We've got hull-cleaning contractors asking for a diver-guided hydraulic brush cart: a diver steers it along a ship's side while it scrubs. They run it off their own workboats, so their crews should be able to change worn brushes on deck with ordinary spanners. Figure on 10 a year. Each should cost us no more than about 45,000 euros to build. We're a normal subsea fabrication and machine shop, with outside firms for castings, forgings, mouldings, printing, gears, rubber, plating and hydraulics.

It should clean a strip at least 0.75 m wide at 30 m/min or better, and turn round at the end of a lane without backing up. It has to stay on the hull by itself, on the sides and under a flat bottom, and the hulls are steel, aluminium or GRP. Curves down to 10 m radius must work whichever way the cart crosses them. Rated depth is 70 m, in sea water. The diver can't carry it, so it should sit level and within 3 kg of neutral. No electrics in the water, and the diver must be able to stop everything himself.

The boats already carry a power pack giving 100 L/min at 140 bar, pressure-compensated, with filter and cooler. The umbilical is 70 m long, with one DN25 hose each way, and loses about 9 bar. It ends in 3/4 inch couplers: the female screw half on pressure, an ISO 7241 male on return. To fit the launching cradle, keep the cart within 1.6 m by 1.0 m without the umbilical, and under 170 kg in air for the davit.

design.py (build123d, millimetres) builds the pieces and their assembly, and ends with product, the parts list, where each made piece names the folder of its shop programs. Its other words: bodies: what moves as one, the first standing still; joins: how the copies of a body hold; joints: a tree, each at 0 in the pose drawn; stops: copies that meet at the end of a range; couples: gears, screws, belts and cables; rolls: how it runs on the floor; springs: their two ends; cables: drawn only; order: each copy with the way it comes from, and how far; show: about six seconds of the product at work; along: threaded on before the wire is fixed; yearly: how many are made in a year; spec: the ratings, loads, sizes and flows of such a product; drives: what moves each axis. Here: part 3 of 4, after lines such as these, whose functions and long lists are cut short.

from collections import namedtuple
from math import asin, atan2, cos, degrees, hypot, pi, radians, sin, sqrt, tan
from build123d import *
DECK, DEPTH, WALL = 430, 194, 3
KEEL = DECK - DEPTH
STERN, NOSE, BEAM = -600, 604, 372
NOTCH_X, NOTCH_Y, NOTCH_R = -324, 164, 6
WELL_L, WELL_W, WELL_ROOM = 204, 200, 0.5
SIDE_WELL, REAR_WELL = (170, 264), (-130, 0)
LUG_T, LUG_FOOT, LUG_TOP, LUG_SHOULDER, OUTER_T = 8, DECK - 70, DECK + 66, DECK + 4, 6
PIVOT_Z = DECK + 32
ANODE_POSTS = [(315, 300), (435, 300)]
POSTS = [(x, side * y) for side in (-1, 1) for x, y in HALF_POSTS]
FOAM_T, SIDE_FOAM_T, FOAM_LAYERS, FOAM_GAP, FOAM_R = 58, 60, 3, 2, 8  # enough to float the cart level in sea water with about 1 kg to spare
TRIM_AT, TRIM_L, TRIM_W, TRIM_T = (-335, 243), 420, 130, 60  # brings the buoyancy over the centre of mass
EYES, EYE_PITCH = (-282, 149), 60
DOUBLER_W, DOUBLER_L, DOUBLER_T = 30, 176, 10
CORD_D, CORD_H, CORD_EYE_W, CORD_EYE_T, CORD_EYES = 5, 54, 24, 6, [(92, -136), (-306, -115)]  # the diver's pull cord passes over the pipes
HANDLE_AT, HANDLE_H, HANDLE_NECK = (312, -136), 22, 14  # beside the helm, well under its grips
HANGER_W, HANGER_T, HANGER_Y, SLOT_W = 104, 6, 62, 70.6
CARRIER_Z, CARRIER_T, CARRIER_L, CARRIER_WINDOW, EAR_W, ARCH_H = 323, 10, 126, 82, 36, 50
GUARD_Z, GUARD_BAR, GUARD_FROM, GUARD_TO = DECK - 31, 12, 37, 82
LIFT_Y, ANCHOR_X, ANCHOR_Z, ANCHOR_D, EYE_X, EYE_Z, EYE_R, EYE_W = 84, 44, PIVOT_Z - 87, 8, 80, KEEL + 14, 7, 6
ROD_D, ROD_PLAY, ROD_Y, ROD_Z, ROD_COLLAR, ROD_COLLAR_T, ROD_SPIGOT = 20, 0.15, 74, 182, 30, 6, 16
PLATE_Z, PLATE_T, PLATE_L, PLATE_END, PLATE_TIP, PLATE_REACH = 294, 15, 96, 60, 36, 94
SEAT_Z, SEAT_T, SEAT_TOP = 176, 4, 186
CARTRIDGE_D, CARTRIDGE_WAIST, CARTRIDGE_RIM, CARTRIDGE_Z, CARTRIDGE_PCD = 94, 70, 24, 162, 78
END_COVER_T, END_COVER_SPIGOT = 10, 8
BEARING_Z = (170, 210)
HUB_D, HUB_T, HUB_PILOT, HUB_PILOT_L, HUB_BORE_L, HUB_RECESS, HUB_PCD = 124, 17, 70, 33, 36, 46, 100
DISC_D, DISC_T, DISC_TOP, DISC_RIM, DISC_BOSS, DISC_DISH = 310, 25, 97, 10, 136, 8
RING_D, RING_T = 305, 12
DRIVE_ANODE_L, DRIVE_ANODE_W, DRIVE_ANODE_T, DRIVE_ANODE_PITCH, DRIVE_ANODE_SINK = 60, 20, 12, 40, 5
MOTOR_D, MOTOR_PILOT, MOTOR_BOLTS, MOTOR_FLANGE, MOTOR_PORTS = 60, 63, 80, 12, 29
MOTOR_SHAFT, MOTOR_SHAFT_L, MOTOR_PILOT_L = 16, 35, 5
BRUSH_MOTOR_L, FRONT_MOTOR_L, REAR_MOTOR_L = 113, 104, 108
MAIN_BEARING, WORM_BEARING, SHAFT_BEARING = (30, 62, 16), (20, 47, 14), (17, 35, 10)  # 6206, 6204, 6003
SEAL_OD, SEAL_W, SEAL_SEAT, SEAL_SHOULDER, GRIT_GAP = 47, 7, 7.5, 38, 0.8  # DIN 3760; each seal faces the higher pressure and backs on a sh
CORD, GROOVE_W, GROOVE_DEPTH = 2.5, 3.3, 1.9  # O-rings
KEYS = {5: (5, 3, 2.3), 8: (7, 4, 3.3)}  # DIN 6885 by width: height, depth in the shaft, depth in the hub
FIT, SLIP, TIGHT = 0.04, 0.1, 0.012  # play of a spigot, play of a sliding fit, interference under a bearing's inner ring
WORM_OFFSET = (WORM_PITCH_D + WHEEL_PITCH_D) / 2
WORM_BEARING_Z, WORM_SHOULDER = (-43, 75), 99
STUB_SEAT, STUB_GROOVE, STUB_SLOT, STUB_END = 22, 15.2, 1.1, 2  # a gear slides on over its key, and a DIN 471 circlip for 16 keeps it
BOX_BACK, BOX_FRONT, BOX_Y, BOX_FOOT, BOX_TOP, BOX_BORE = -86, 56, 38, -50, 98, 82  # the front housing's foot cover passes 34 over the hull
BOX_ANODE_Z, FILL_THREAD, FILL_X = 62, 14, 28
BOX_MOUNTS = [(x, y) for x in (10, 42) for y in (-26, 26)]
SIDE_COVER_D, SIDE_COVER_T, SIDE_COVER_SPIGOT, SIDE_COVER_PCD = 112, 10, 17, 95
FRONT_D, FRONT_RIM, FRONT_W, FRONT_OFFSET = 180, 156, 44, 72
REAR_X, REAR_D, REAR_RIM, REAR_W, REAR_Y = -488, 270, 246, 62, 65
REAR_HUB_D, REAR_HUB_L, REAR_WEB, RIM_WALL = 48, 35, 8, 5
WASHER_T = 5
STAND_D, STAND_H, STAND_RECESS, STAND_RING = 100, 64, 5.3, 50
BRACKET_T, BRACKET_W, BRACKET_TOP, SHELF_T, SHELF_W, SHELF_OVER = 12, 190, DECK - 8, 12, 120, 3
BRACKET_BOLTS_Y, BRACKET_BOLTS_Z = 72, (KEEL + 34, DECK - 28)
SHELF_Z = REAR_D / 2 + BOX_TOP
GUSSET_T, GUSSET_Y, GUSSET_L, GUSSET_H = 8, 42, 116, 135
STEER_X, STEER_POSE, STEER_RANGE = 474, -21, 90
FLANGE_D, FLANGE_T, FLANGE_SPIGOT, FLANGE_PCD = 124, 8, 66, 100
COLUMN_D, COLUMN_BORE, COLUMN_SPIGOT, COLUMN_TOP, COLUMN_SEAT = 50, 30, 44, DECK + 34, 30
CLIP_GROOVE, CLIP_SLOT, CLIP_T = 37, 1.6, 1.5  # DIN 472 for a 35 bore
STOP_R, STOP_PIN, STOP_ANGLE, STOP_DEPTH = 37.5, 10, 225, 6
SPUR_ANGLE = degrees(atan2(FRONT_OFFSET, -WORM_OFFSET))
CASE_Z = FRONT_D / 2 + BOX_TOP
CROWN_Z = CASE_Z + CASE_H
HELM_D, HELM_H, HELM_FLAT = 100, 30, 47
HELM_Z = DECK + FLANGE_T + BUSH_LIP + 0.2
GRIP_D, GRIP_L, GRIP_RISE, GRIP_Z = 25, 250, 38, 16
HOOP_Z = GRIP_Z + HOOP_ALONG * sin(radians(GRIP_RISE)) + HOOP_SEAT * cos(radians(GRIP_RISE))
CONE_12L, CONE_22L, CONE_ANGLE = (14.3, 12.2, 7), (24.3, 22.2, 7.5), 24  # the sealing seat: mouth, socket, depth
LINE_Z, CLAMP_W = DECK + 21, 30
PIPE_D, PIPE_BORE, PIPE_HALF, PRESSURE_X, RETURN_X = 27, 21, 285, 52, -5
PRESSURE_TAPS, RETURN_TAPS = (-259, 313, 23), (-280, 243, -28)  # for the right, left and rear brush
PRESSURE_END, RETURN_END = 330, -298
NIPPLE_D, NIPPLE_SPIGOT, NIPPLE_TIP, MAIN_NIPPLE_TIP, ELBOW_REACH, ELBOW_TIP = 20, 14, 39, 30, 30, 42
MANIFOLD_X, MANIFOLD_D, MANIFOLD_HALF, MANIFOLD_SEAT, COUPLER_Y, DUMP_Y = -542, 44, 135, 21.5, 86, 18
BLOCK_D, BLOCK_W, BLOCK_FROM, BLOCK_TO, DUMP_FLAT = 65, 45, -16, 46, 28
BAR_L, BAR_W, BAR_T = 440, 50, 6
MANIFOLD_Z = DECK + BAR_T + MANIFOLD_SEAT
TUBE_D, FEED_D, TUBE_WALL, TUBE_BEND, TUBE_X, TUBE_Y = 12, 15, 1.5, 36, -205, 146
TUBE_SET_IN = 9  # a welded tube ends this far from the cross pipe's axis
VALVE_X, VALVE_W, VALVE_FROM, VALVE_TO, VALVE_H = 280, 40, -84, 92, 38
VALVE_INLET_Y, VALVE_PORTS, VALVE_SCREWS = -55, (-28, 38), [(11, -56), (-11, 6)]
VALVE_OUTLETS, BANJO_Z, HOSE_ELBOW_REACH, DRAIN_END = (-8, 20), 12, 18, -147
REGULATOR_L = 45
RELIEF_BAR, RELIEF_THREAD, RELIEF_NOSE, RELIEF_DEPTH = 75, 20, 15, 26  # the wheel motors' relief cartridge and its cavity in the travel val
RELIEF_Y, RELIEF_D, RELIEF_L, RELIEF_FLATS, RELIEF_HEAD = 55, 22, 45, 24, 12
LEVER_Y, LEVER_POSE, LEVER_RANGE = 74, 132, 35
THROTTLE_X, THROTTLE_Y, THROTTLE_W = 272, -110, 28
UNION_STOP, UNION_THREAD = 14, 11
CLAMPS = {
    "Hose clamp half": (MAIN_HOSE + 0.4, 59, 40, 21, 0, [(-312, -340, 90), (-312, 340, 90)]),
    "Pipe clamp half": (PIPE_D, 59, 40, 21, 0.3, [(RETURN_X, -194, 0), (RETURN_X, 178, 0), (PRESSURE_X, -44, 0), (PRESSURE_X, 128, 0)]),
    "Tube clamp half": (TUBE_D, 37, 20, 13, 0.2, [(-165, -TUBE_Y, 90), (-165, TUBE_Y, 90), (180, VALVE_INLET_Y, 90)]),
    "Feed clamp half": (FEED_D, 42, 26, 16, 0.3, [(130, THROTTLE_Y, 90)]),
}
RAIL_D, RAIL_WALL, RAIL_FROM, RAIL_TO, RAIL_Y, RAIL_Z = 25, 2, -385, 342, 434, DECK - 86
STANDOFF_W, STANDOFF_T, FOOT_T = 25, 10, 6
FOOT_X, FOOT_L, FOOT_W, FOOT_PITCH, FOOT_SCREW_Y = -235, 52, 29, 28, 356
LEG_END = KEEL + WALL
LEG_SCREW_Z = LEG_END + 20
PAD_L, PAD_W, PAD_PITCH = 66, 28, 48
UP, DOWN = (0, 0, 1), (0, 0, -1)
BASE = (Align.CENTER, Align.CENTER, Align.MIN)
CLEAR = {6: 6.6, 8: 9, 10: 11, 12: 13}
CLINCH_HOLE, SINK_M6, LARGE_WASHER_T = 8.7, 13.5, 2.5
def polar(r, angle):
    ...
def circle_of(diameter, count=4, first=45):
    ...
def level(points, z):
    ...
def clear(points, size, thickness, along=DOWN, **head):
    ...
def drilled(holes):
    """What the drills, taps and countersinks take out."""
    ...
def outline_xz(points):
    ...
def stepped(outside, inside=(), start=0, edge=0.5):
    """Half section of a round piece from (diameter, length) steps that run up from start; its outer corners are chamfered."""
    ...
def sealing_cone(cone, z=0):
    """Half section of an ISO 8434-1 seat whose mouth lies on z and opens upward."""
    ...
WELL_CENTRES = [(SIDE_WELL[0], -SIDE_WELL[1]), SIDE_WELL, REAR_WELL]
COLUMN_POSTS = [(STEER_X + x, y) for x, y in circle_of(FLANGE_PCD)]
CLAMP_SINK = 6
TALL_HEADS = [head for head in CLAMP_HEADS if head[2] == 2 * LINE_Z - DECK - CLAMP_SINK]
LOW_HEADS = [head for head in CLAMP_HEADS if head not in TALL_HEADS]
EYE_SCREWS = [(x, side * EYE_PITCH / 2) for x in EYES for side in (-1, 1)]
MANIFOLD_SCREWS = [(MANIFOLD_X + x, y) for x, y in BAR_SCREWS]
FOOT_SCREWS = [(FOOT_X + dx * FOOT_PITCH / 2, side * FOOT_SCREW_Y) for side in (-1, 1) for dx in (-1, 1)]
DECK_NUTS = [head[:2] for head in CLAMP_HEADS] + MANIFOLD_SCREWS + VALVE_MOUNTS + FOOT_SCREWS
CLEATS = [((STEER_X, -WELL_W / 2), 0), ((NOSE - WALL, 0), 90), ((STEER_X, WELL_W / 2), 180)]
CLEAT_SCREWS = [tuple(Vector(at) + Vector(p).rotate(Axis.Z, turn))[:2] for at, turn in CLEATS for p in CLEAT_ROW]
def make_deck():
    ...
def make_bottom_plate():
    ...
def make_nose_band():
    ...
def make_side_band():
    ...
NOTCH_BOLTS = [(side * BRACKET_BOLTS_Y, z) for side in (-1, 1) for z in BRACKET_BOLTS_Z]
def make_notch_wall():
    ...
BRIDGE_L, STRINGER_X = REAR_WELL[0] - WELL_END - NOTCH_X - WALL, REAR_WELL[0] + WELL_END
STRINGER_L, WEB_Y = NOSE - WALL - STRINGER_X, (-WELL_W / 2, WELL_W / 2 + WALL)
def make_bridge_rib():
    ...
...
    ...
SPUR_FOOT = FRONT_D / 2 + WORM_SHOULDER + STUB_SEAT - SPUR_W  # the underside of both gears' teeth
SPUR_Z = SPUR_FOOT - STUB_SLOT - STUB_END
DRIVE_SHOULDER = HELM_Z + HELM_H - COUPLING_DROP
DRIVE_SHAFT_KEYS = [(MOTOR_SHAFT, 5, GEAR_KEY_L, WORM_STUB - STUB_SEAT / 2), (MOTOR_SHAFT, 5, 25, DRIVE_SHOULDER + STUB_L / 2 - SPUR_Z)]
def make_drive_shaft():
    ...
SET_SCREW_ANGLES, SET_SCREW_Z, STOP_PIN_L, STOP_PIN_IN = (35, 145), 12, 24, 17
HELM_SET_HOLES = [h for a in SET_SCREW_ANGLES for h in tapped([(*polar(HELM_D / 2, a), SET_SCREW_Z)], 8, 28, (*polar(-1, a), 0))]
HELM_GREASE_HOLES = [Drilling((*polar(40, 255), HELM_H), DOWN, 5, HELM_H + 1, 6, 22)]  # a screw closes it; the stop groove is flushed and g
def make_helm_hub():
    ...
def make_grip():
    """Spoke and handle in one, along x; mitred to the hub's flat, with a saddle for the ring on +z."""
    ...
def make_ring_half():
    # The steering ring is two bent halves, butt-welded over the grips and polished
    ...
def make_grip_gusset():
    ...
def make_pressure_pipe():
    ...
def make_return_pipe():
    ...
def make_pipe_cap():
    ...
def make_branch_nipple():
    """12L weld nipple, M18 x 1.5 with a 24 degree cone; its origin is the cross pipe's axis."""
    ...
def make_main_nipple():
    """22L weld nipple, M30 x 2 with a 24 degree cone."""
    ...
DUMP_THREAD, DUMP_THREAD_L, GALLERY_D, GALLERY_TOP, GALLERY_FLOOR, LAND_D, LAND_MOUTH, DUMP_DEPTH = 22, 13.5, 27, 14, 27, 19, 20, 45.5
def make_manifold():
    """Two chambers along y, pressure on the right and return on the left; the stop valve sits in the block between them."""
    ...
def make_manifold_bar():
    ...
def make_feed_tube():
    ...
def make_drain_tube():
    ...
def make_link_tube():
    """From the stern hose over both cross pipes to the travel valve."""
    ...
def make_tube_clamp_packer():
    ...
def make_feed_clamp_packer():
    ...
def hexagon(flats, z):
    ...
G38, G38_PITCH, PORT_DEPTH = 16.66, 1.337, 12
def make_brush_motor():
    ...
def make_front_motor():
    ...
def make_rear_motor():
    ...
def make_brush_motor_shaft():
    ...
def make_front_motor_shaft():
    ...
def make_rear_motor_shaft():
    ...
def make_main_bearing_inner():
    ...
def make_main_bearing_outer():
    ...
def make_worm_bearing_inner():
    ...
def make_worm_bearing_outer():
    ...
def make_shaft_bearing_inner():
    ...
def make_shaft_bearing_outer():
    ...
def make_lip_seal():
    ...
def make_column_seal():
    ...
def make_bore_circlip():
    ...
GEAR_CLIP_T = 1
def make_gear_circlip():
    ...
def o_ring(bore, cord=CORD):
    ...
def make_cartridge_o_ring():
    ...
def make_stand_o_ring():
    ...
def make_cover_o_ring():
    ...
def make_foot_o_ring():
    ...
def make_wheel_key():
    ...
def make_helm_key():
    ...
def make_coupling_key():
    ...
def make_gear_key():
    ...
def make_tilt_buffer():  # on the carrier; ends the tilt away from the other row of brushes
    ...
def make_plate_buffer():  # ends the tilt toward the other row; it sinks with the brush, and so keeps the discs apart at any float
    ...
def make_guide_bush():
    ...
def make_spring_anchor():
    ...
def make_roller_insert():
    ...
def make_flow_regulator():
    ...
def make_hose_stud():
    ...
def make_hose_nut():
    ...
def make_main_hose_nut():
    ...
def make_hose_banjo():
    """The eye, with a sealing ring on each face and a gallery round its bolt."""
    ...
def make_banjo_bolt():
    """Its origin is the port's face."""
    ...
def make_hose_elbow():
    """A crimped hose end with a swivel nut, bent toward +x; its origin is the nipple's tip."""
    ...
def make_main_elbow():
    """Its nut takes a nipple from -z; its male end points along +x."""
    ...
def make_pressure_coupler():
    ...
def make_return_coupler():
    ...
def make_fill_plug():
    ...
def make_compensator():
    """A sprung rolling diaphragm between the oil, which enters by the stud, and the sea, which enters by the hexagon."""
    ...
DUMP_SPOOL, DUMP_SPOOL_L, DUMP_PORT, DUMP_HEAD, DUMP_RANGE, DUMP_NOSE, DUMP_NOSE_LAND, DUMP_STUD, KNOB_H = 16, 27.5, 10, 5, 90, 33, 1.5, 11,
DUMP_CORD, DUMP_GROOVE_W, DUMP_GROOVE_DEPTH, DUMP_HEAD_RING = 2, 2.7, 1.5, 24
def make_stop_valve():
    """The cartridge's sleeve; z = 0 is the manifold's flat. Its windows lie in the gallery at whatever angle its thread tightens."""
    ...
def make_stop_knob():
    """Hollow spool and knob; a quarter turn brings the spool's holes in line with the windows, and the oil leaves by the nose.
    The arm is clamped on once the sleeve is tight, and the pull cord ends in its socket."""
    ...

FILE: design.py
def make_stop_handle():
    """Its neck sits in the handle eye until the diver pulls; z = 0 is the eye's face."""
    with BuildPart() as handle:
        revolve(stepped([(HANDLE_NECK + 0.2, CORD_EYE_T), (20, 4), (14, 41)], start=-CORD_EYE_T), Axis.Z)
        with Locations((0, 0, 45)):
            Cylinder(10, 80, rotation=(90, 0, 0))
    return handle.part


def make_nose_o_ring():
    return o_ring(LAND_D - 2 * DUMP_GROOVE_DEPTH, DUMP_CORD)


def make_head_o_ring():
    return o_ring(DUMP_HEAD_RING, DUMP_CORD)


def union(tube, flats):
    """Cutting-ring fitting: an M18 x 1.5 end with a 12L cone below z = 0, the tube's nut above."""
    with BuildPart() as fitting:
        revolve(stepped([(18, UNION_THREAD), (17, 12)], start=-UNION_THREAD), Axis.Z)
        extrude(hexagon(flats - 2, 0), 8)
        extrude(hexagon(flats, 11), 17)
        revolve(stepped([(9, UNION_THREAD + UNION_STOP), (tube, 14)], start=-UNION_THREAD, edge=0), Axis.Z, mode=Mode.SUBTRACT)
        revolve(Rot(180, 0, 0) * sealing_cone(CONE_12L, UNION_THREAD), Axis.Z, mode=Mode.SUBTRACT)
    return fitting.part


def make_tube_union():
    return union(TUBE_D, 22)


def make_feed_union():
    return union(FEED_D, 27)


RELIEF_PORT = (VALVE_W / 2, RELIEF_Y, LINE_Z - DECK)
VALVE_PORT_LIST = [((-VALVE_W / 2, VALVE_INLET_Y, LINE_Z - DECK), (1, 0, 0), 18, 1.5),
                   ((THROTTLE_X - VALVE_X, VALVE_FROM, LINE_Z - DECK), (0, 1, 0), G38, G38_PITCH),
                   *[((0, y, VALVE_H), DOWN, G38, G38_PITCH) for y in VALVE_PORTS],
                   *[((VALVE_W / 2, y, LINE_Z - DECK), (-1, 0, 0), G38, G38_PITCH) for y in VALVE_OUTLETS],
                   (RELIEF_PORT, (-1, 0, 0), RELIEF_THREAD, 1.5)]


def make_travel_valve():
    with BuildPart() as valve:
        with Locations((0, VALVE_FROM)):
            Box(VALVE_W, VALVE_TO - VALVE_FROM, VALVE_H, align=(Align.CENTER, Align.MIN, Align.MIN))
        chamfer(valve.edges().group_by(Axis.Z)[-1], 2)
        for at, along, d, _ in VALVE_PORT_LIST:
            with Locations(Plane(at, z_dir=along)):
                Cylinder(d / 2, PORT_DEPTH, align=BASE, mode=Mode.SUBTRACT)
        with Locations(Plane(RELIEF_PORT, z_dir=(-1, 0, 0))):
            Cylinder(RELIEF_NOSE / 2, RELIEF_DEPTH, align=BASE, mode=Mode.SUBTRACT)
        with Locations(*VALVE_SCREWS):
            Cylinder(CLEAR[6] / 2, VALVE_H, align=BASE, mode=Mode.SUBTRACT)
        with Locations((0, LEVER_Y, VALVE_H)):
            Cylinder(7, 40, mode=Mode.SUBTRACT)
    return valve.part


def make_relief_valve():
    """Opens from A to B or from B to A; z = 0 is the travel valve's face, and a sealed cap covers the setting."""
    steps = [(RELIEF_NOSE - FIT, RELIEF_DEPTH - PORT_DEPTH), (RELIEF_THREAD, PORT_DEPTH - 1), (RELIEF_D, RELIEF_L)]
    with BuildPart() as valve:
        revolve(stepped(steps, start=1 - RELIEF_DEPTH, edge=0.8), Axis.Z)
        extrude(hexagon(RELIEF_FLATS, 0), RELIEF_HEAD)
    return valve.part


def make_valve_lever():
    with BuildPart() as lever:
        revolve(stepped([(14 - FIT, 20), (22, 28)], start=-20, edge=1), Axis.Z)
        with Locations(Plane((0, 0, 21), z_dir=(1, 0, 0))):
            Cylinder(4.5, 66, align=BASE)
            with Locations((0, 0, 66)):
                Sphere(5.5)
    return lever.part


THROTTLE_NECK = VALVE_FROM - THROTTLE_Y


def make_speed_valve():
    """Angle pattern: in from -x, out by its stud along +y."""
    with BuildPart() as valve:
        Box(THROTTLE_W, THROTTLE_W, THROTTLE_W)
        chamfer(valve.edges(), 1.5)
        Cylinder(9, THROTTLE_W / 2 + 8, align=BASE)
        with Locations(Plane((0, 0, 0), z_dir=(0, 1, 0))):
            Cylinder(10, THROTTLE_NECK, align=BASE)
            Cylinder(G38 / 2, THROTTLE_NECK + PORT_DEPTH - 1, align=BASE)
        with Locations(Plane((-THROTTLE_W / 2, 0, 0), z_dir=(1, 0, 0))):
            Cylinder(9, PORT_DEPTH, align=BASE, mode=Mode.SUBTRACT)
        with Locations((0, 0, THROTTLE_W / 2 + 8)):
            Cylinder(4, 20, mode=Mode.SUBTRACT)
    return valve.part


def make_speed_knob():
    with BuildPart() as knob:
        revolve(stepped([(8 - FIT, 10), (31, 18), (12, 3)], start=-10, edge=1), Axis.Z)
        with PolarLocations(17.5, 12):
            Cylinder(3, 18, align=BASE, mode=Mode.SUBTRACT)
    return knob.part


def clamp_half(name):
    """z = 0 is the pipe's axis; the screws sink into the outer face."""
    bore, length, pitch, height, gap, _ = CLAMPS[name]
    with BuildPart() as half:
        with BuildSketch(Plane.XY.offset(gap)):
            RectangleRounded(length, CLAMP_W, 4)
        extrude(amount=height - gap)
        Cylinder(bore / 2, CLAMP_W, rotation=(90, 0, 0), mode=Mode.SUBTRACT)
        with BuildSketch(Plane.XY.offset(height)):
            RectangleRounded(length - 5, CLAMP_W - 5, 2)
            Rectangle(length, 3, mode=Mode.SUBTRACT)
            with GridLocations(pitch, 0, 2, 1):
                Circle(7.5, mode=Mode.SUBTRACT)
        extrude(amount=-3, mode=Mode.SUBTRACT)
        add(drilled(clear(level(circle_of(pitch, 2, 0), height), 6, height, counterbore=(11, CLAMP_SINK))), mode=Mode.SUBTRACT)
    return half.part


def make_hose_clamp_half():
    return clamp_half("Hose clamp half")


def make_pipe_clamp_half():
    return clamp_half("Pipe clamp half")


def make_tube_clamp_half():
    return clamp_half("Tube clamp half")


def make_feed_clamp_half():
    return clamp_half("Feed clamp half")


EYE_T = 5


def make_pad_eye():
    with BuildPart() as eye:
        with BuildSketch():
            SlotCenterToCenter(EYE_PITCH, 26, rotation=90)
            with GridLocations(0, EYE_PITCH, 1, 2):
                Circle(CLEAR[6] / 2, mode=Mode.SUBTRACT)
        extrude(amount=EYE_T)
        with BuildSketch(Plane.XY.offset(EYE_T)):
            with Locations((0, 17)):
                Circle(4.5)
        revolve(axis=Axis((0, 0, EYE_T), (1, 0, 0)), revolution_arc=180)
    return eye.part


def make_rail_plug():
    with BuildPart() as plug:
        ribs = [(RAIL_D - 2 * RAIL_WALL + 0.6, 1), (18, 3)] * 3
        revolve(stepped([*ribs, (RAIL_D, 4)], [(15, 14.5), (0, 1.5)], -12, 1), Axis.Z)
    return plug.part


ANODE_PITCH, ANODE_T = ANODE_POSTS[1][0] - ANODE_POSTS[0][0], 18


def make_anode():
    with BuildPart() as anode:
        with BuildSketch():
            SlotCenterToCenter(ANODE_PITCH, 40)
        extrude(amount=ANODE_T)
        fillet(anode.edges().group_by(Axis.Z)[-1], 5)
        add(drilled(clear(level(circle_of(ANODE_PITCH, 2, 0), ANODE_T), 6, ANODE_T, counterbore=(16, ANODE_T - 4))), mode=Mode.SUBTRACT)
    return anode.part


def make_drive_anode():  # brush heads and steering turn in plastic bearings, so each aluminium housing has its own
    with BuildPart() as anode:
        with BuildSketch():
            SlotOverall(DRIVE_ANODE_L, DRIVE_ANODE_W)
        extrude(amount=DRIVE_ANODE_T)
        add(drilled(clear(level(circle_of(DRIVE_ANODE_PITCH, 2, 0), DRIVE_ANODE_T), 6, DRIVE_ANODE_T, counterbore=(12, DRIVE_ANODE_SINK))), mode=Mode.SUBTRACT)
    return anode.part


# ---- Standard fasteners: the origin is the face that bears, the shank points to -z
def cap_screw(d, length):
    head, key = {6: (10, 5), 8: (13, 6), 10: (16, 8)}[d]
    with BuildPart() as screw:
        revolve(stepped([(d, length), (head, d)], start=-length), Axis.Z)
        extrude(hexagon(key, d * 0.45), d, mode=Mode.SUBTRACT)
    return screw.part


def sunk_screw(length):
    with BuildPart() as screw:
        revolve(outline_xz([(0, -length), (2.4, -length), (3, 0.6 - length), (3, -3.72), (6.72, 0), (0, 0)]), Axis.Z)
        extrude(hexagon(4, -2.4), 3, mode=Mode.SUBTRACT)
    return screw.part


def button_screw(length):
    with BuildPart() as screw:
        revolve(outline_xz([(0, -length), (2.4, -length), (3, 0.6 - length), (3, 0), (5.25, 0), (5.25, 0.5), (4.6, 1.5), (3.6, 2.6), (2.4, 3.3),
                            (0, 3.3)]), Axis.Z)
        extrude(hexagon(4, 1.2), 3, mode=Mode.SUBTRACT)
    return screw.part


def hex_bolt(d, length):
    flats, head = {10: (16, 6.4), 12: (18, 7.5)}[d]
    with BuildPart() as bolt:
        extrude(hexagon(flats, 0), head)
        revolve(outline_xz([(0, 0), (flats, 0), (flats / 2, head), (0, head)]), Axis.Z, mode=Mode.INTERSECT)
        revolve(stepped([(d, length + 1)], start=-length), Axis.Z)
    return bolt.part


def washer(bore, outside, thickness):
    with BuildPart() as ring:
        revolve(stepped([(outside, thickness)], [(bore, thickness)], edge=0), Axis.Z)
    return ring.part


def make_clinch_nut():
    with BuildPart() as nut:
        revolve(stepped([(CLINCH_HOLE, 0.9), (11, 4)], [(6, 4.9)], -0.9, 0), Axis.Z)
    return nut.part


def make_pad_nut():
    with BuildPart() as nut:
        extrude(hexagon(10, 0), 5.2)
        Cylinder(4.6, 7, align=BASE)
        Cylinder(3, 7, align=BASE, mode=Mode.SUBTRACT)
    return nut.part


def make_helm_set_screw():
    with BuildPart() as screw:
        revolve(stepped([(8, 25)], start=-25), Axis.Z)
        extrude(hexagon(4, -5), 5, mode=Mode.SUBTRACT)
    return screw.part


def make_stop_pin():
    with BuildPart() as pin:
        revolve(stepped([(STOP_PIN, STOP_PIN_L)], edge=1), Axis.Z)
    return pin.part


def make_roller_bolt():
    return hex_bolt(12, 25)


def make_roller_washer():
    return washer(13, 24, 2.5)


def make_m10_washer():
    return washer(10.5, 20, 2)


def make_large_washer():
    return washer(10.5, 30, LARGE_WASHER_T)


def make_m6_washer():
    return washer(6.4, 18, 1.6)


def make_disc_bolt():
    return hex_bolt(10, 55)


def make_bracket_bolt():
    return hex_bolt(10, 35)


def make_shaft_bolt():
    return hex_bolt(10, 25)


def make_carrier_screw():
    return cap_screw(10, 25)


def make_drive_screw():
    return cap_screw(8, 25)


def make_stand_screw():
    return cap_screw(6, 70)


def make_clamp_screw():
    return cap_screw(6, 45)


def make_short_clamp_screw():
    return cap_screw(6, 40)


def make_valve_screw():
    return cap_screw(6, 50)


def make_long_sunk_screw():
    return sunk_screw(25)


def make_short_sunk_screw():
    return sunk_screw(20)


def make_button_screw():
    return button_screw(20)


# ---- Where things stand
def aimed(at, z, x=None):
    return Plane(at, x_dir=x, z_dir=z).location


def spot(frame, x=0, y=0, z=0):
    return [round(v, 3) for v in (frame * Pos(x, y, z)).position]


def way(frame, x=0, y=0, z=0):
    return [round(v, 5) for v in (frame * Pos(x, y, z)).position - frame.position]


def in_holes(frame, holes, sunk=0):
    return [frame * aimed(Vector(h.at) + Vector(h.along) * sunk, -Vector(h.along)) for h in holes]


def on_key(frame, key):
    shaft, width, _, z = key
    return frame * Pos(shaft / 2 - KEYS[width][1], 0, z)


SIDES, FLIP, AFT, FORE = (-1, 1), Rot(180, 0, 0), (-1, 0, 0), (1, 0, 0)
WELLS = [Pos(x, y) * Rot(0, 0, 180 if y else 0) for x, y in WELL_CENTRES]
WELL_FACES = [well * aimed((0, side * WELL_W / 2, 0), (0, side, 0), (-side, 0, 0)) for well in WELLS for side in SIDES]  # z out of the well, y up
OUTER_FACES = (1, 2)
LAYERS, SIDE_LAYERS = ([Pos(0, 0, KEEL + WALL + k * thickness) for k in range(FOAM_LAYERS)] for thickness in (FOAM_T, SIDE_FOAM_T))
PIVOTS = [face * Pos(0, PIVOT_Z) for face in WELL_FACES]
HANGERS = [pivot * Pos(0, 0, HANGER_Y - WELL_W / 2) for pivot in PIVOTS]
SPRING_EYES = [face * Pos(EYE_X, EYE_Z, LIFT_Y - WELL_W / 2) for face in WELL_FACES]
LIFT_SPRINGS = [eye * Rot(0, 0, LIFT_LEAN) * Rot(-90, 0, 0) * Pos(0, 0, EYE_R) for eye in SPRING_EYES]
HELM = Pos(STEER_X, 0) * Rot(0, 0, STEER_POSE)
HELM_HUB = HELM * Pos(0, 0, HELM_Z)
GRIPS = [HELM_HUB * Rot(0, 0, 90 * side) * Pos(HELM_FLAT, 0, GRIP_Z) * Rot(0, -GRIP_RISE, 0) for side in SIDES]
CASE, CROWN = (HELM * Rot(0, 0, SPUR_ANGLE) * Pos(0, 0, z) for z in (CASE_Z, CROWN_Z))
DRIVE_SHAFT = HELM * Rot(0, 0, 2 * SPUR_ANGLE)
FLANGES = [Pos(STEER_X, 0, DECK) * Rot(0, 0, STOP_ANGLE - 90), Pos(STEER_X, 0, KEEL) * Rot(0, 0, 45) * FLIP]
BOXES = [HELM * Pos(0, FRONT_OFFSET, FRONT_D / 2), Pos(REAR_X, 0, REAR_D / 2)]
AXLES = [box * Rot(-90, 0, 0) for box in BOXES]
WORMS = [box * Pos(-WORM_OFFSET, 0) for box in BOXES]
COVERS = [box * Rot(-90 * side, 0, 0) * Pos(0, 0, BOX_Y) for box in BOXES for side in SIDES]
FRONT_WHEEL = AXLES[0] * FLIP * Pos(0, 0, FRONT_SHOULDER)
REAR_WHEELS = [AXLES[1] * turn * Pos(0, 0, REAR_Y) for turn in (FLIP, Rot(0, 0, 0))]
WHEEL_ENDS = [FRONT_WHEEL * Pos(0, 0, FRONT_W), *[wheel * Pos(0, 0, REAR_HUB_L) for wheel in REAR_WHEELS]]
STAND = WORMS[1] * Pos(0, 0, BOX_TOP)
CARRIERS, PLATES = ([well * Pos(0, 0, z) for well in WELLS] for z in (CARRIER_Z, PLATE_Z))
GUIDES = [well * Pos(x, y) for well in WELLS for x, y in RODS]
GUIDE_BUSHES = [guide * end for guide in GUIDES for end in (Pos(0, 0, SLEEVE_Z) * FLIP, Pos(0, 0, SLEEVE_TOP))]
ROD_WASHERS = [guide * Pos(0, 0, CARRIER_Z + CARRIER_T) for guide in GUIDES]
HUB_ENDS = [well * Pos(0, 0, HUB_TOP - HUB_BORE_L) * FLIP for well in WELLS]
DRIVE_ANODES = [*[plate * aimed((-PLATE_L / 2, 0, PLATE_T / 2), AFT, (0, 1, 0)) for plate in PLATES],
                *[box * aimed((BOX_FRONT, 0, BOX_ANODE_Z), FORE, (0, 1, 0)) for box in BOXES]]
END_COVERS = [well * Pos(0, 0, CARTRIDGE_Z - END_COVER_T) for well in WELLS]
SPINDLES = [well * Pos(0, 0, SPINDLE_Z) for well in WELLS]
RINGS = [well * Pos(0, 0, DISC_TOP - DISC_T - RING_T) for well in WELLS]
BRUSH_MOTORS = [Pos(x, y, PLATE_Z + PLATE_T) * Rot(0, 0, -90) for x, y in WELL_CENTRES]
FRONT_MOTOR, REAR_MOTOR = HELM_HUB * Pos(0, 0, HELM_H), STAND * Pos(0, 0, STAND_H)
MAIN_BEARINGS = [well * Pos(0, 0, z) for well in WELLS for z in BEARING_Z] + [cover * Pos(0, 0, -SIDE_COVER_SPIGOT) for cover in COVERS]
WORM_BEARINGS = [worm * Pos(0, 0, z) for worm in WORMS for z in WORM_BEARING_Z]
SHAFT_BEARING_AT = CROWN * Pos(0, 0, COLUMN_SEAT - SHAFT_BEARING[2])
SEALS = [cover * Pos(0, 0, SIDE_COVER_T - COVER_WALL) * FLIP for cover in COVERS]
FOOT_COVERS = [worm * Pos(0, 0, BOX_FOOT) * FLIP for worm in WORMS]
SPUR_GEARS = [WORMS[0] * Pos(0, 0, WORM_SHOULDER + STUB_SEAT) * FLIP, DRIVE_SHAFT * Pos(0, 0, SPUR_FOOT)]
SPINDLE_SEALS = [cover * Pos(0, 0, SEAL_SEAT) * FLIP for cover in END_COVERS]
DISC_BOLTS = [ring * Pos(x, y) * FLIP for ring in RINGS for x, y in circle_of(HUB_PCD)]
BRACKET_BOLTS = [aimed((NOTCH_X - BRACKET_T, y, z), AFT) for y, z in NOTCH_BOLTS]
PLAIN_POSTS = [p for p in POSTS if (p[0], abs(p[1])) not in ANODE_POSTS]
ANODES = [Pos(ANODE_POSTS[0][0] + ANODE_PITCH / 2, side * ANODE_POSTS[0][1], KEEL) * FLIP for side in SIDES]
PADS = [aimed((SIDE_WELL[0], side * (PAD_FACE - FOOT_T), RAIL_Z), (0, side, 0), FORE) for side in SIDES]
RAIL_EDGES = [Pos(FOOT_X, side * BEAM) * Rot(0, 0, 90 - 90 * side) for side in SIDES]  # y outboard
LEGS = [edge * Pos(0, STANDOFF_T / 2, LEG_END) for edge in RAIL_EDGES]
BAND_NUTS = [edge * aimed((0, -WALL, LEG_SCREW_Z), (0, -1, 0)) for edge in RAIL_EDGES]
MANIFOLD = Pos(MANIFOLD_X, 0, MANIFOLD_Z)
MAIN_NIPPLES = [*[MANIFOLD * aimed((0, side * MANIFOLD_HALF, 0), (0, side, 0), AFT) for side in SIDES],
                *[MANIFOLD * aimed((-MANIFOLD_D / 2, side * COUPLER_Y, 0), AFT, (0, 1, 0)) for side in SIDES],
                *[aimed((x, side * PIPE_HALF, LINE_Z), (0, side, 0), AFT) for x, side in ((PRESSURE_X, -1), (RETURN_X, 1))]]
MAIN_TIPS = [nipple * Pos(0, 0, MAIN_NIPPLE_TIP) for nipple in MAIN_NIPPLES]
MAIN_NUTS = [*MAIN_TIPS[:2], *[tip * aimed((ELBOW_TIP, 0, ELBOW_REACH), FORE, UP) for tip in MAIN_TIPS[4:]]]
TAPS = [Pos(x, y, LINE_Z) for x, taps in ((PRESSURE_X, PRESSURE_TAPS), (RETURN_X, RETURN_TAPS)) for y in taps]
DUCT_TAPS = [aimed((RETURN_X, TUBE_Y, LINE_Z), AFT, DOWN), aimed((DRAIN_END - TUBE_SET_IN, TUBE_Y, LINE_Z), FORE, DOWN)]
HOSE_ELBOWS = [tap * Pos(0, 0, NIPPLE_TIP) for tap in DUCT_TAPS]
VALVE, THROTTLE = Pos(VALVE_X, 0, DECK), Pos(THROTTLE_X, THROTTLE_Y, LINE_Z)

TUBE_UNIONS = [*[aimed((TUBE_X - UNION_STOP, side * TUBE_Y, LINE_Z), FORE, (0, 1, 0)) for side in SIDES],
               aimed((VALVE_X - VALVE_W / 2, VALVE_INLET_Y, LINE_Z), AFT, (0, 1, 0))]
HOSE_NUTS = [*[tap * Pos(0, 0, NIPPLE_TIP) for tap in TAPS], *[union * Pos(0, 0, -UNION_THREAD) * FLIP for union in TUBE_UNIONS[:2]]]
BRUSH_PORTS = [motor * Pos(0, side * MOTOR_PORTS / 2, BRUSH_MOTOR_L) for motor in BRUSH_MOTORS for side in SIDES]
INLETS = (0, 3, 4)  # the after port of the right and the rear motor, the forward port of the left one
HOSE_STUDS = [*[port * Pos(0, 0, REGULATOR_L * (k in INLETS)) for k, port in enumerate(BRUSH_PORTS)],
              *[FRONT_MOTOR * Pos(0, side * MOTOR_PORTS / 2, FRONT_MOTOR_L) for side in SIDES], *[VALVE * Pos(0, y, VALVE_H) for y in VALVE_PORTS]]
DUMP = MANIFOLD * Pos(0, DUMP_Y, DUMP_FLAT)
STOP_HANDLE = aimed((HANDLE_AT[0] + CORD_EYE_T, HANDLE_AT[1], DECK + HANDLE_H), FORE, UP)
BANJOS = [*[REAR_MOTOR * Pos(0, side * MOTOR_PORTS / 2, REAR_MOTOR_L) * Rot(0, 0, 50 * side) for side in SIDES],
          *[aimed((VALVE_X + VALVE_W / 2, y, LINE_Z), FORE, DOWN) for y in VALVE_OUTLETS]]


def clamp_halves(name):
    return [Pos(x, y, LINE_Z) * Rot(0, 0, turn) * half for half in (FLIP, Rot(0, 0, 0)) for x, y, turn in CLAMPS[name][-1]]


def clamp_feet(name):
    return [Pos(x, y, DECK) * Rot(0, 0, turn) for x, y, turn in CLAMPS[name][-1]]


def motor_bolts(motor):
    return [motor * Pos(x, y, MOTOR_FLANGE) for x, y in circle_of(MOTOR_BOLTS, 2, 0)]


def each(places, piece):
    return [place * piece for place in places]


if __name__ == "__main__":
    assembly = Compound(children=[
        Pos(0, 0, DECK - WALL) * make_deck(),  # Deck-1
        Pos(0, 0, KEEL) * make_bottom_plate(),  # Bottom plate-1
        Pos(0, 0, KEEL + WALL) * make_nose_band(),  # Nose band-1
        *each([Pos(0, 0, KEEL + WALL), Pos(0, 0, DECK - WALL) * FLIP], make_side_band()),  # Side band
        Pos(0, 0, KEEL + WALL) * make_notch_wall(),  # Notch wall-1
        *each([aimed((NOTCH_X + WALL, y, KEEL + WALL), (0, -1, 0), FORE) for y in WEB_Y], make_bridge_rib()),  # Bridge rib
        *each([aimed((STRINGER_X, y, KEEL + WALL), (0, -1, 0), FORE) for y in WEB_Y], make_stringer()),  # Stringer
        *each([well * aimed((side * WELL_L / 2, 0, KEEL + WALL), (side, 0, 0), (0, side, 0)) for well in WELLS for side in SIDES], make_well_end()),  # Well end
        *each([face * Pos(0, KEEL + WALL) for k, face in enumerate(WELL_FACES) if k not in OUTER_FACES], make_well_side()),  # Well side
        *each([WELL_FACES[k] * Pos(0, KEEL + WALL) for k in OUTER_FACES], make_outer_well_side()),  # Outer well side
        *each(PIVOTS, make_lug_plate()),  # Lug plate
        *each([eye * Pos(0, 0, -EYE_W / 2) for eye in SPRING_EYES], make_spring_eye()),  # Spring eye
        *each([Pos(x, y, KEEL + WALL) for x, y in POSTS + COLUMN_POSTS], make_post()),  # Post
        *each([Pos(*at, KEEL + WALL) * Rot(0, 0, turn) for at, turn in CLEATS], make_cleat()),  # Cleat
        LAYERS[0] * make_keel_foam(),  # Keel foam-1
        *each(LAYERS[1:], make_centre_foam()),  # Centre foam
        *each(LAYERS, make_bridge_foam()),  # Bridge foam
        *each([SIDE_LAYERS[0], *[layer * Pos(0, 0, SIDE_FOAM_T) * FLIP for layer in SIDE_LAYERS]], make_side_foam()),  # Side foam
        *each(SIDE_LAYERS[1:], make_slotted_foam()),  # Slotted foam
        Pos(*TRIM_AT, KEEL - TRIM_T) * make_trim_foam(),  # Trim foam-1
        *each([Pos(x, y, DECK - WALL) * FLIP for x, y in DECK_NUTS] + BAND_NUTS, make_clinch_nut()),  # Clinch nut
        *each([Pos(x, 0, DECK - WALL - DOUBLER_T) for x in EYES], make_eye_doubler()),  # Eye doubler
        *each([aimed((x, y, DECK), FORE, (0, 1, 0)) for x, y in CORD_EYES], make_cord_eye()),  # Cord eye
        aimed((*HANDLE_AT, DECK), FORE, (0, 1, 0)) * make_handle_eye(),  # Handle eye-1
        *each([Pos(x, y, KEEL) * FLIP for x, y in PLAIN_POSTS + CLEAT_SCREWS], make_m6_washer()),  # M6 washer
        *each(ANODES, make_anode()),  # Anode
        *each([Pos(x, 0, DECK) for x in EYES], make_pad_eye()),  # Pad eye
        *each([aimed((RAIL_FROM, side * RAIL_Y, RAIL_Z), FORE) for side in SIDES], make_rail()),  # Rail
        *each([aimed((x, side * RAIL_Y, RAIL_Z), end) for x, end in ((RAIL_FROM, AFT), (RAIL_TO, FORE)) for side in SIDES], make_rail_plug()),  # Rail plug
        *each(PADS, make_rail_pad()),  # Rail pad
        *each([pad * Pos(0, 0, FOOT_T) for pad in PADS], make_front_standoff()),  # Front standoff
        *each([aimed((FOOT_X, side * LEG_FACE, RAIL_Z), (0, side, 0), FORE) for side in SIDES], make_rear_standoff()),  # Rear standoff
        *each([edge * Pos(0, 0, DECK) for edge in RAIL_EDGES], make_rail_foot()),  # Rail foot
        *each(LEGS, make_rail_leg()),  # Rail leg
        *each([pad * Pos(end * PAD_PITCH / 2, 0, FOOT_T) for pad in PADS for end in SIDES], make_pad_nut()),  # Pad nut

        *each([pivot * FLIP for pivot in PIVOTS], make_roller()),  # Roller
        *each([pivot * FLIP for pivot in PIVOTS], make_roller_insert()),  # Roller insert
        *each([pivot * Pos(0, 0, LUG_T) for pivot in PIVOTS], make_roller_washer()),  # Roller washer
        *each([pivot * Pos(0, 0, LUG_T + 2.5) for pivot in PIVOTS], make_roller_bolt()),  # Roller bolt
        *each(HANGERS, make_hanger()),  # Hanger
        *each([place for hanger in HANGERS for place in in_holes(hanger, HANGER_HOLES)], make_spring_anchor()),  # Spring anchor
        *each(LIFT_SPRINGS, make_lift_spring()),  # Lift spring
        *each([well * Pos(0, 0, GUARD_Z) for well in WELLS], make_guard_frame()),  # Guard frame
        *each(CARRIERS, make_carrier_plate()),  # Carrier plate
        *each([place for carrier in CARRIERS for place in in_holes(carrier, BUFFER_HOLES)], make_tilt_buffer()),  # Tilt buffer
        *each([guide * Pos(0, 0, ROD_Z) for guide in GUIDES], make_guide_rod()),  # Guide rod
        *each([guide * Pos(0, 0, PLATE_Z + PLATE_T) for guide in GUIDES], make_float_buffer()),  # Float buffer
        *each([place * Pos(0, 0, LARGE_WASHER_T) for place in ROD_WASHERS], make_carrier_screw()),  # Carrier screw
        *each([guide * Pos(0, 0, SEAT_Z + SEAT_T) for guide in GUIDES], make_float_spring()),  # Float spring
        *each([guide * Pos(0, 0, SEAT_Z) for guide in GUIDES], make_spring_seat()),  # Spring seat
        *each(PLATES, make_motor_plate()),  # Motor plate
        *each([place for plate in PLATES for place in in_holes(plate, PLATE_BUFFER_HOLES)], make_plate_buffer()),  # Plate buffer
        *each([guide * Pos(0, 0, SLEEVE_Z) for guide in GUIDES], make_guide_sleeve()),  # Guide sleeve
        *each(GUIDE_BUSHES, make_guide_bush()),  # Guide bush
        *each(BRUSH_MOTORS, make_brush_motor()),  # Brush motor
        *each([plate * Pos(0, 0, PLATE_T) for plate in PLATES], make_brush_motor_shaft()),  # Brush motor shaft
        *each([BRUSH_PORTS[k] for k in INLETS], make_flow_regulator()),  # Flow regulator
        *each([well * Pos(0, 0, CARTRIDGE_Z) for well in WELLS], make_cartridge()),  # Cartridge
        *each(END_COVERS, make_end_cover()),  # End cover
        *each([cover * Pos(0, 0, END_COVER_T + 2 + GROOVE_W / 2) for cover in END_COVERS], make_cartridge_o_ring()),  # Cartridge O-ring
        *each(SPINDLES, make_spindle()),  # Spindle
        *each([well * Pos(0, 0, SPINDLE_SHOULDER) for well in WELLS], make_brush_coupling()),  # Brush coupling
        *each([well * Pos(0, 0, HUB_Z) for well in WELLS], make_brush_hub()),  # Brush hub
        *each([well * Pos(0, 0, DISC_TOP - DISC_T) for well in WELLS], make_brush_disc()),  # Brush disc
        *each(RINGS[::2], make_left_bristle_ring()),  # Left bristle ring
        RINGS[1] * make_right_bristle_ring(),  # Right bristle ring-1
        *each([place * Pos(0, 0, -DISC_T - RING_T) for place in DISC_BOLTS], make_disc_sleeve()),  # Disc sleeve
        *each([place * Pos(0, 0, LARGE_WASHER_T) for place in DISC_BOLTS], make_disc_bolt()),  # Disc bolt
        *each(DISC_BOLTS + ROD_WASHERS, make_large_washer()),  # Large washer
        *each(DRIVE_ANODES, make_drive_anode()),  # Drive anode

        *each(BOXES, make_worm_housing()),  # Worm housing
        *each([box * Pos(FILL_X, 0, BOX_FOOT) * FLIP for box in BOXES], make_fill_plug()),  # Fill plug
        *each([box * aimed((BOX_FRONT, 0, 0), FORE) for box in BOXES], make_compensator()),  # Compensator
        *each(FOOT_COVERS, make_foot_cover()),  # Foot cover
        *each([cover * Pos(0, 0, -FOOT_LAND - GROOVE_W / 2) for cover in FOOT_COVERS], make_foot_o_ring()),  # Foot O-ring
        *each(WORMS, make_worm()),  # Worm
        *each(WORM_BEARINGS, make_worm_bearing_inner()),  # Worm bearing inner
        *each(WORM_BEARINGS, make_worm_bearing_outer()),  # Worm bearing outer
        *each([worm * Pos(0, 0, BOX_TOP) for worm in WORMS], make_bearing_retainer()),  # Bearing retainer
        *each(AXLES, make_worm_wheel()),  # Worm wheel
        *each([axle * Pos(0, 0, -COLLAR_END) for axle in AXLES], make_axle_spacer()),  # Axle spacer
        AXLES[0] * make_front_axle(),  # Front axle-1
        AXLES[1] * make_rear_axle(),  # Rear axle-1
        *each([COVERS[0], *COVERS[2:]], make_side_cover()),  # Side cover
        COVERS[1] * make_blind_cover(),  # Blind cover-1
        *each([cover * Pos(0, 0, -5 - GROOVE_W / 2) for cover in COVERS], make_cover_o_ring()),  # Cover O-ring
        FRONT_WHEEL * make_front_rim(),  # Front rim-1
        FRONT_WHEEL * make_front_tyre(),  # Front tyre-1
        *each([*[on_key(axle, keys[n]) for n in range(3) for axle, keys in zip(AXLES, (FRONT_AXLE_KEYS, REAR_AXLE_KEYS)) if n < len(keys)],
               *[on_key(spindle, SPINDLE_KEYS[0]) for spindle in SPINDLES]], make_wheel_key()),  # Wheel key
        *each(REAR_WHEELS, make_rear_rim()),  # Rear rim
        *each(REAR_WHEELS, make_rear_tyre()),  # Rear tyre
        *each(WHEEL_ENDS + HUB_ENDS, make_wheel_washer()),  # Wheel washer
        STAND * make_motor_stand(),  # Motor stand-1
        *each([motor * Pos(0, 0, -MOTOR_PILOT_L - GROOVE_DEPTH / 2) for motor in (REAR_MOTOR, *BRUSH_MOTORS)], make_stand_o_ring()),  # Stand O-ring
        *each(in_holes(STAND, STAND_HOLES[:4], STAND_SINK), make_stand_screw()),  # Stand screw
        REAR_MOTOR * make_rear_motor(),  # Rear motor-1
        REAR_MOTOR * make_rear_motor_shaft(),  # Rear motor shaft-1
        aimed((NOTCH_X - BRACKET_T, 0, SHELF_Z + SHELF_T), FORE, (0, 1, 0)) * make_bracket_plate(),  # Bracket plate-1
        Pos(REAR_X, 0, SHELF_Z) * make_bracket_shelf(),  # Bracket shelf-1
        *each([aimed((NOTCH_X - BRACKET_T, y, SHELF_Z + SHELF_T), (0, -1, 0), FORE) for y in (-GUSSET_Y, GUSSET_Y + GUSSET_T)], make_bracket_gusset()),  # Bracket gusset
        *each([aimed((NOTCH_X + WALL, side * BRACKET_BOLTS_Y, sum(BRACKET_BOLTS_Z) / 2), FORE, (0, side, 0)) for side in SIDES], make_backing_bar()),  # Backing bar
        *each([place * Pos(0, 0, 2) for place in BRACKET_BOLTS], make_bracket_bolt()),  # Bracket bolt

        *each(FLANGES, make_column_flange()),  # Column flange
        *each([flange * Pos(0, 0, FLANGE_T) for flange in FLANGES], make_column_bush()),  # Column bush
        HELM * Pos(0, 0, CROWN_Z) * make_column(),  # Column-1
        CROWN * make_crown_plate(),  # Crown plate-1
        CASE * make_gear_case(),  # Gear case-1
        *each(SPUR_GEARS, make_spur_gear()),  # Spur gear
        *each([gear * Pos(0, 0, -GEAR_CLIP_T) for gear in SPUR_GEARS], make_gear_circlip()),  # Gear circlip
        DRIVE_SHAFT * Pos(0, 0, SPUR_Z) * make_drive_shaft(),  # Drive shaft-1
        SHAFT_BEARING_AT * make_shaft_bearing_inner(),  # Shaft bearing inner-1
        SHAFT_BEARING_AT * make_shaft_bearing_outer(),  # Shaft bearing outer-1
        CROWN * Pos(0, 0, COLUMN_SEAT) * make_backing_ring(),  # Backing ring-1
        CROWN * Pos(0, 0, COLUMN_SHOULDER) * FLIP * make_column_seal(),  # Column seal-1
        CROWN * Pos(0, 0, CLIP_TOP - CLIP_T) * make_bore_circlip(),  # Bore circlip-1
        HELM_HUB * make_helm_hub(),  # Helm hub-1
        *each(in_holes(HELM_HUB, HELM_SET_HOLES, SLIP / 2), make_helm_set_screw()),  # Helm set screw
        HELM_HUB * Pos(*polar(STOP_R, STOP_ANGLE), STOP_PIN_IN - STOP_PIN_L) * make_stop_pin(),  # Stop pin-1
        *each(GRIPS, make_grip()),  # Grip
        GRIPS[1] * Pos(0, -GRIP_D / 2, -1.5) * make_grip_gusset(),  # Grip gusset-1
        *each([HELM_HUB * Pos(0, 0, HOOP_Z) * Rot(0, 0, 90 * side) for side in SIDES], make_ring_half()),  # Ring half
        FRONT_MOTOR * make_front_motor(),  # Front motor-1
        FRONT_MOTOR * Rot(0, 0, 2 * SPUR_ANGLE) * make_front_motor_shaft(),  # Front motor shaft-1

        *each(MAIN_BEARINGS, make_main_bearing_inner()),  # Main bearing inner
        *each(MAIN_BEARINGS, make_main_bearing_outer()),  # Main bearing outer

        *each([*SPINDLE_SEALS, SEALS[0], *SEALS[2:]], make_lip_seal()),  # Lip seal
        DRIVE_SHAFT * Pos(0, 0, DRIVE_SHOULDER) * make_coupling(),  # Coupling-1
        WORMS[1] * Pos(0, 0, WORM_SHOULDER) * make_worm_coupling(),  # Worm coupling-1
        *each([*[on_key(spindle, SPINDLE_KEYS[1]) for spindle in SPINDLES], on_key(DRIVE_SHAFT * Pos(0, 0, SPUR_Z), DRIVE_SHAFT_KEYS[1])], make_coupling_key()),  # Coupling key
        *each([*[on_key(worm, WORM_KEYS[0]) for worm in WORMS], on_key(DRIVE_SHAFT * Pos(0, 0, SPUR_Z), DRIVE_SHAFT_KEYS[0])], make_gear_key()),  # Gear key
        on_key(HELM * Pos(0, 0, CROWN_Z), COLUMN_KEYS[0]) * make_helm_key(),  # Helm key-1
        *each([*[end * Pos(0, 0, WASHER_T) for end in HUB_ENDS + WHEEL_ENDS], *[guide * Pos(0, 0, SEAT_Z) * FLIP for guide in GUIDES]], make_shaft_bolt()),  # Shaft bolt
        *each(BRACKET_BOLTS, make_m10_washer()),  # M10 washer
        *each([*motor_bolts(FRONT_MOTOR), *motor_bolts(REAR_MOTOR), *[Pos(REAR_X + x, y, SHELF_Z + SHELF_T) for x, y in BOX_MOUNTS],
               *[place for motor in BRUSH_MOTORS for place in motor_bolts(motor)]], make_drive_screw()),  # Drive screw
        *each([place for frame, holes in (*[(p, PLATE_HOLES[2:]) for p in PLATES], *[(c, END_COVER_HOLES) for c in END_COVERS],
                                          *[(f, FLANGE_HOLES) for f in FLANGES], (CROWN, CROWN_HOLES))
               for place in in_holes(frame, holes, 0.03)], make_long_sunk_screw()),  # Long sunk screw
        *each([place for frame, holes in (*[(c, SIDE_COVER_HOLES) for c in COVERS], (CASE, CASE_HOLES[8:]), *[(c, FOOT_COVER_HOLES) for c in FOOT_COVERS])
               for place in in_holes(frame, holes, 0.03)], make_short_sunk_screw()),  # Short sunk screw
        *each([*[Pos(x, y, KEEL - 1.6) * FLIP for x, y in PLAIN_POSTS],
               *[anode * Pos(x, y, 4) for anode in ANODES for x, y in circle_of(ANODE_PITCH, 2, 0)], *[Pos(x, y, DECK + EYE_T) for x, y in EYE_SCREWS],
               *[Pos(x, y, DECK + BAR_T) for x, y in MANIFOLD_SCREWS], *[Pos(x, y, DECK + FOOT_T) for x, y in FOOT_SCREWS],
               *[pad * Pos(end * PAD_PITCH / 2, 0, -OUTER_T) * FLIP for pad in PADS for end in SIDES],
               *[place for leg in LEGS for place in in_holes(leg, LEG_HOLES)],
               *[anode * Pos(x, y, DRIVE_ANODE_T - DRIVE_ANODE_SINK) for anode in DRIVE_ANODES for x, y in circle_of(DRIVE_ANODE_PITCH, 2, 0)],
               *[Pos(x, y, KEEL - 1.6) * FLIP for x, y in CLEAT_SCREWS], *in_holes(HELM_HUB, HELM_GREASE_HOLES)],
              make_button_screw()),  # Button screw

        MANIFOLD * make_manifold(),  # Manifold-1
        Pos(MANIFOLD_X, 0, DECK) * make_manifold_bar(),  # Manifold bar-1
        DUMP * make_stop_valve(),  # Stop valve-1
        DUMP * make_stop_knob(),  # Stop knob-1
        STOP_HANDLE * make_stop_handle(),  # Stop handle-1
        DUMP * Pos(0, 0, DUMP_NOSE_LAND + DUMP_GROOVE_W / 2 - DUMP_NOSE) * make_nose_o_ring(),  # Nose O-ring-1
        DUMP * Pos(0, 0, DUMP_GROOVE_DEPTH / 2) * make_head_o_ring(),  # Head O-ring-1
        *each(MAIN_NIPPLES, make_main_nipple()),  # Main nipple
        MAIN_TIPS[2] * make_pressure_coupler(),  # Pressure coupler-1
        MAIN_TIPS[3] * make_return_coupler(),  # Return coupler-1
        *each(MAIN_TIPS[4:], make_main_elbow()),  # Main elbow
        *each(MAIN_NUTS, make_main_hose_nut()),  # Main hose nut
        Pos(PRESSURE_X, 0, LINE_Z) * make_pressure_pipe(),  # Pressure pipe-1
        Pos(RETURN_X, 0, LINE_Z) * make_return_pipe(),  # Return pipe-1
        *each([aimed((PRESSURE_X, PRESSURE_END, LINE_Z), (0, 1, 0)), aimed((RETURN_X, RETURN_END, LINE_Z), (0, -1, 0))], make_pipe_cap()),  # Pipe cap
        *each(TAPS + DUCT_TAPS, make_branch_nipple()),  # Branch nipple
        aimed((PRESSURE_X + TUBE_SET_IN, THROTTLE_Y, LINE_Z), FORE) * make_feed_tube(),  # Feed tube-1
        aimed((TUBE_X, TUBE_Y, LINE_Z), FORE) * make_drain_tube(),  # Drain tube-1
        Pos(0, 0, 0) * make_link_tube(),  # Link tube-1
        *each(TUBE_UNIONS, make_tube_union()),  # Tube union
        THROTTLE * aimed((-THROTTLE_W / 2, 0, 0), AFT, (0, 1, 0)) * make_feed_union(),  # Feed union-1
        VALVE * make_travel_valve(),  # Travel valve-1
        VALVE * aimed(RELIEF_PORT, FORE, UP) * make_relief_valve(),  # Relief valve-1
        VALVE * Pos(0, LEVER_Y, VALVE_H) * Rot(0, 0, LEVER_POSE) * make_valve_lever(),  # Valve lever-1
        *each([VALVE * Pos(x, y, VALVE_H) for x, y in VALVE_SCREWS], make_valve_screw()),  # Valve screw
        THROTTLE * make_speed_valve(),  # Speed valve-1
        THROTTLE * Pos(0, 0, THROTTLE_W / 2 + 8) * make_speed_knob(),  # Speed knob-1
        *each(HOSE_NUTS, make_hose_nut()),  # Hose nut
        *each(HOSE_STUDS, make_hose_stud()),  # Hose stud
        *each(BANJOS, make_hose_banjo()),  # Hose banjo
        *each(BANJOS, make_banjo_bolt()),  # Banjo bolt
        *each(HOSE_ELBOWS, make_hose_elbow()),  # Hose elbow
        *each(clamp_halves("Hose clamp half"), make_hose_clamp_half()),  # Hose clamp half
        *each(clamp_halves("Pipe clamp half"), make_pipe_clamp_half()),  # Pipe clamp half
        *each(clamp_halves("Tube clamp half"), make_tube_clamp_half()),  # Tube clamp half
        *each(clamp_halves("Feed clamp half"), make_feed_clamp_half()),  # Feed clamp half
        *each(clamp_feet("Tube clamp half"), make_tube_clamp_packer()),  # Tube clamp packer
        *each(clamp_feet("Feed clamp half"), make_feed_clamp_packer()),  # Feed clamp packer
        *each([Pos(*head) for head in TALL_HEADS], make_clamp_screw()),  # Clamp screw
        *each([Pos(*head) for head in LOW_HEADS], make_short_clamp_screw()),  # Short clamp screw
    ])


# ---- The product
def of(name, *numbers):
    return [f"{name}-{n}" for n in numbers]


def run(name, first, count):
    return of(name, *range(first, first + count))


def pairs(firsts, seconds, how):
    """Joins, one to one, or of each to a single piece."""
    return [[a, b, how] for a, b in zip(firsts, seconds * len(firsts) if len(seconds) == 1 else seconds)]


def put(copies, side=None, travel=60, **more):
    return {"put": [copies] if isinstance(copies, str) else copies, **({"from": list(side), "travel": travel} if side else {}), **more}


def group(name, steps, side, travel, **more):
    return [{"group": name, "steps": steps}, put("@" + name, side, travel, **more)]


def made(material, finish, *names):
    return {name: {"folder": name.lower().replace(" ", "_"), "material": material, "finish": finish} for name in names}


def bought(name, material, finish, grams, *threads):
    return {"bought": name, "material": material, "finish": finish, "grams": grams, **({"threads": list(threads)} if threads else {})}


def standard(name):
    return {"bought": name, "material": STAINLESS, "finish": "stainless steel"}


def thread(male, d, pitch, at, along, length):
    return {"male": male, "d": d, "pitch": pitch, "from": list(at), "to": [a + b * length for a, b in zip(at, along)]}


def orbital_motor(piece, size, flow, length, grams):
    name = f"orbital hydraulic motor, 60 mm frame, {size}, {flow} L/min and 140 bar, end ports G 3/8, two-bolt flange, 16 mm keyed stainless shaft"
    ports = [thread(False, G38, G38_PITCH, at, DOWN, PORT_DEPTH) for at in level(circle_of(MOTOR_PORTS, 2, 90), length)]
    return {piece: bought(name, "cast iron", BLACK, grams, *ports), piece + " shaft": bought(name, STAINLESS, "stainless steel", 110)}


def bearing(piece, name, inner, outer):
    return {f"{piece} {ring}": bought(name, "stainless steel 420", STEEL, grams) for ring, grams in (("inner", inner), ("outer", outer))}


def hose(d, start, between, end):
    """A sleeved hose from one ferrule to another; an end is (body, frame, length of the fitting), and heights between count from the deck."""
    between = [(x, y, DECK + z) for x, y, z in between]
    ends = [[body, spot(frame, z=length), way(frame, z=sign)] for (body, frame, length), sign in ((start, 1), (end, -1))]
    points = [Vector(p) for p in (ends[0][1], *between, ends[1][1])]
    inner = [[end[0] if k >= len(between) - 1 else start[0], list(b), [round(v, 3) for v in ((b - a).normalized() + (c - b).normalized()).normalized()]]
             for k, (a, b, c) in enumerate(zip(points, points[1:], points[2:]))]
    return {"d": d, "finish": "#26262a rubber", "through": [ends[0], *inner, ends[1]]}


ALLOY, HARD_ALLOY, STAINLESS = "aluminium 5052-H32", "aluminium 6061-T6", "stainless steel 316"
YELLOW, BLACK, STEEL = "#ddd020 paint", "black paint", "stainless steel"
BRUSHES = ("right", "left", "rear")
TO_RIGHT, TO_LEFT = (0, -1, 0), (0, 1, 0)
ORIGIN = (0, 0, 0)

PIECES = {
    **made(ALLOY, YELLOW, "Deck", "Bottom plate", "Notch wall", "Bridge rib", "Stringer", "Well end", "Well side", "Outer well side", "Lug plate",
           "Eye doubler", "Spring eye", "Cleat", "Backing bar", "Cord eye", "Handle eye"),
    **made(ALLOY, "aluminium", "Tube clamp packer", "Feed clamp packer"),
    **made(ALLOY, "#2a2a2c paint", "Nose band", "Side band"),
    **made(ALLOY, BLACK, "Bracket plate", "Bracket shelf", "Bracket gusset"),
    **made(HARD_ALLOY, "aluminium", "Post", "Bearing retainer"),
    **made("foam", "#d9c98f foam", "Keel foam", "Centre foam", "Bridge foam", "Side foam", "Slotted foam"),
    **made("foam", "#77777c foam", "Trim foam"),
    **made(STAINLESS, BLACK, "Rail", "Rail pad", "Rail foot", "Rail leg", "Front standoff", "Rear standoff", "Guard frame", "Carrier plate",
           "Manifold", "Manifold bar", "Main nipple", "Branch nipple", "Pressure pipe", "Return pipe", "Pipe cap", "Feed tube", "Drain tube", "Link tube"),
    **made(STAINLESS, STEEL, "Hanger", "Spindle", "Spring seat", "Front axle", "Rear axle", "Axle spacer", "Wheel washer",
           "Guide rod", "Disc sleeve", "Backing ring", "Coupling", "Drive shaft", "Column flange", "Column", "Crown plate", "Helm hub", "Grip", "Grip gusset", "Ring half"),
    **made(HARD_ALLOY, "black anodised aluminium", "Cartridge", "End cover", "Brush hub", "Worm housing", "Side cover", "Gear case", "Motor stand",
           "Front rim", "Rear rim", "Motor plate", "Guide sleeve", "Blind cover", "Foot cover"),
    **made("acetal (POM)", "white plastic", "Roller", "Column bush"),
    **made("HDPE", "#ece4cf plastic", "Brush disc"),
    **made("TPU", "black rubber", "Front tyre", "Rear tyre", "Float buffer"),
    **made("case-hardening steel 16MnCr5", "blackened steel", "Spur gear"),
    **made("alloy steel 42CrMo4", "blackened steel", "Worm coupling", "Brush coupling"),
    **made("stainless steel 304", STEEL, "Float spring", "Lift spring"),
    "Worm": bought("worm shaft of a 12:1 gear set, 54 centres, module 3, two starts, case-hardened and ground", "case-hardening steel 16MnCr5", "steel", 740),
    "Worm wheel": bought("throated worm wheel of a 12:1 gear set, module 3, 24 teeth, CuSn12Ni, bore 30 H7 with keyway", "phosphor bronze", "bronze", 970),
    **orbital_motor("Brush motor", "31.6 cm3/rev, 57 N m, with anti-cavitation valve", 25, BRUSH_MOTOR_L, 2200),
    **orbital_motor("Front motor", "12.9 cm3/rev, 25 N m, high-pressure shaft seal", 21, FRONT_MOTOR_L, 1950),
    **orbital_motor("Rear motor", "19.8 cm3/rev, 38 N m, high-pressure shaft seal", 21, REAR_MOTOR_L, 2050),
    **bearing("Main bearing", "stainless ball bearing 6206 C3, 30 x 62 x 16", 70, 130),
    **bearing("Worm bearing", "BEARING 6204, clearance C3", 36, 70),
    **bearing("Shaft bearing", "BEARING 6003, clearance C3", 14, 25),
    "Lip seal": bought("rotary shaft seal 30 x 47 x 7, pressure type for 10 bar, NBR, stainless spring", "rubber NBR", "black rubber", 14),
    "Column seal": bought("rotary shaft seal 22 x 35 x 7, pressure type for 10 bar, NBR, stainless spring", "rubber NBR", "black rubber", 10),
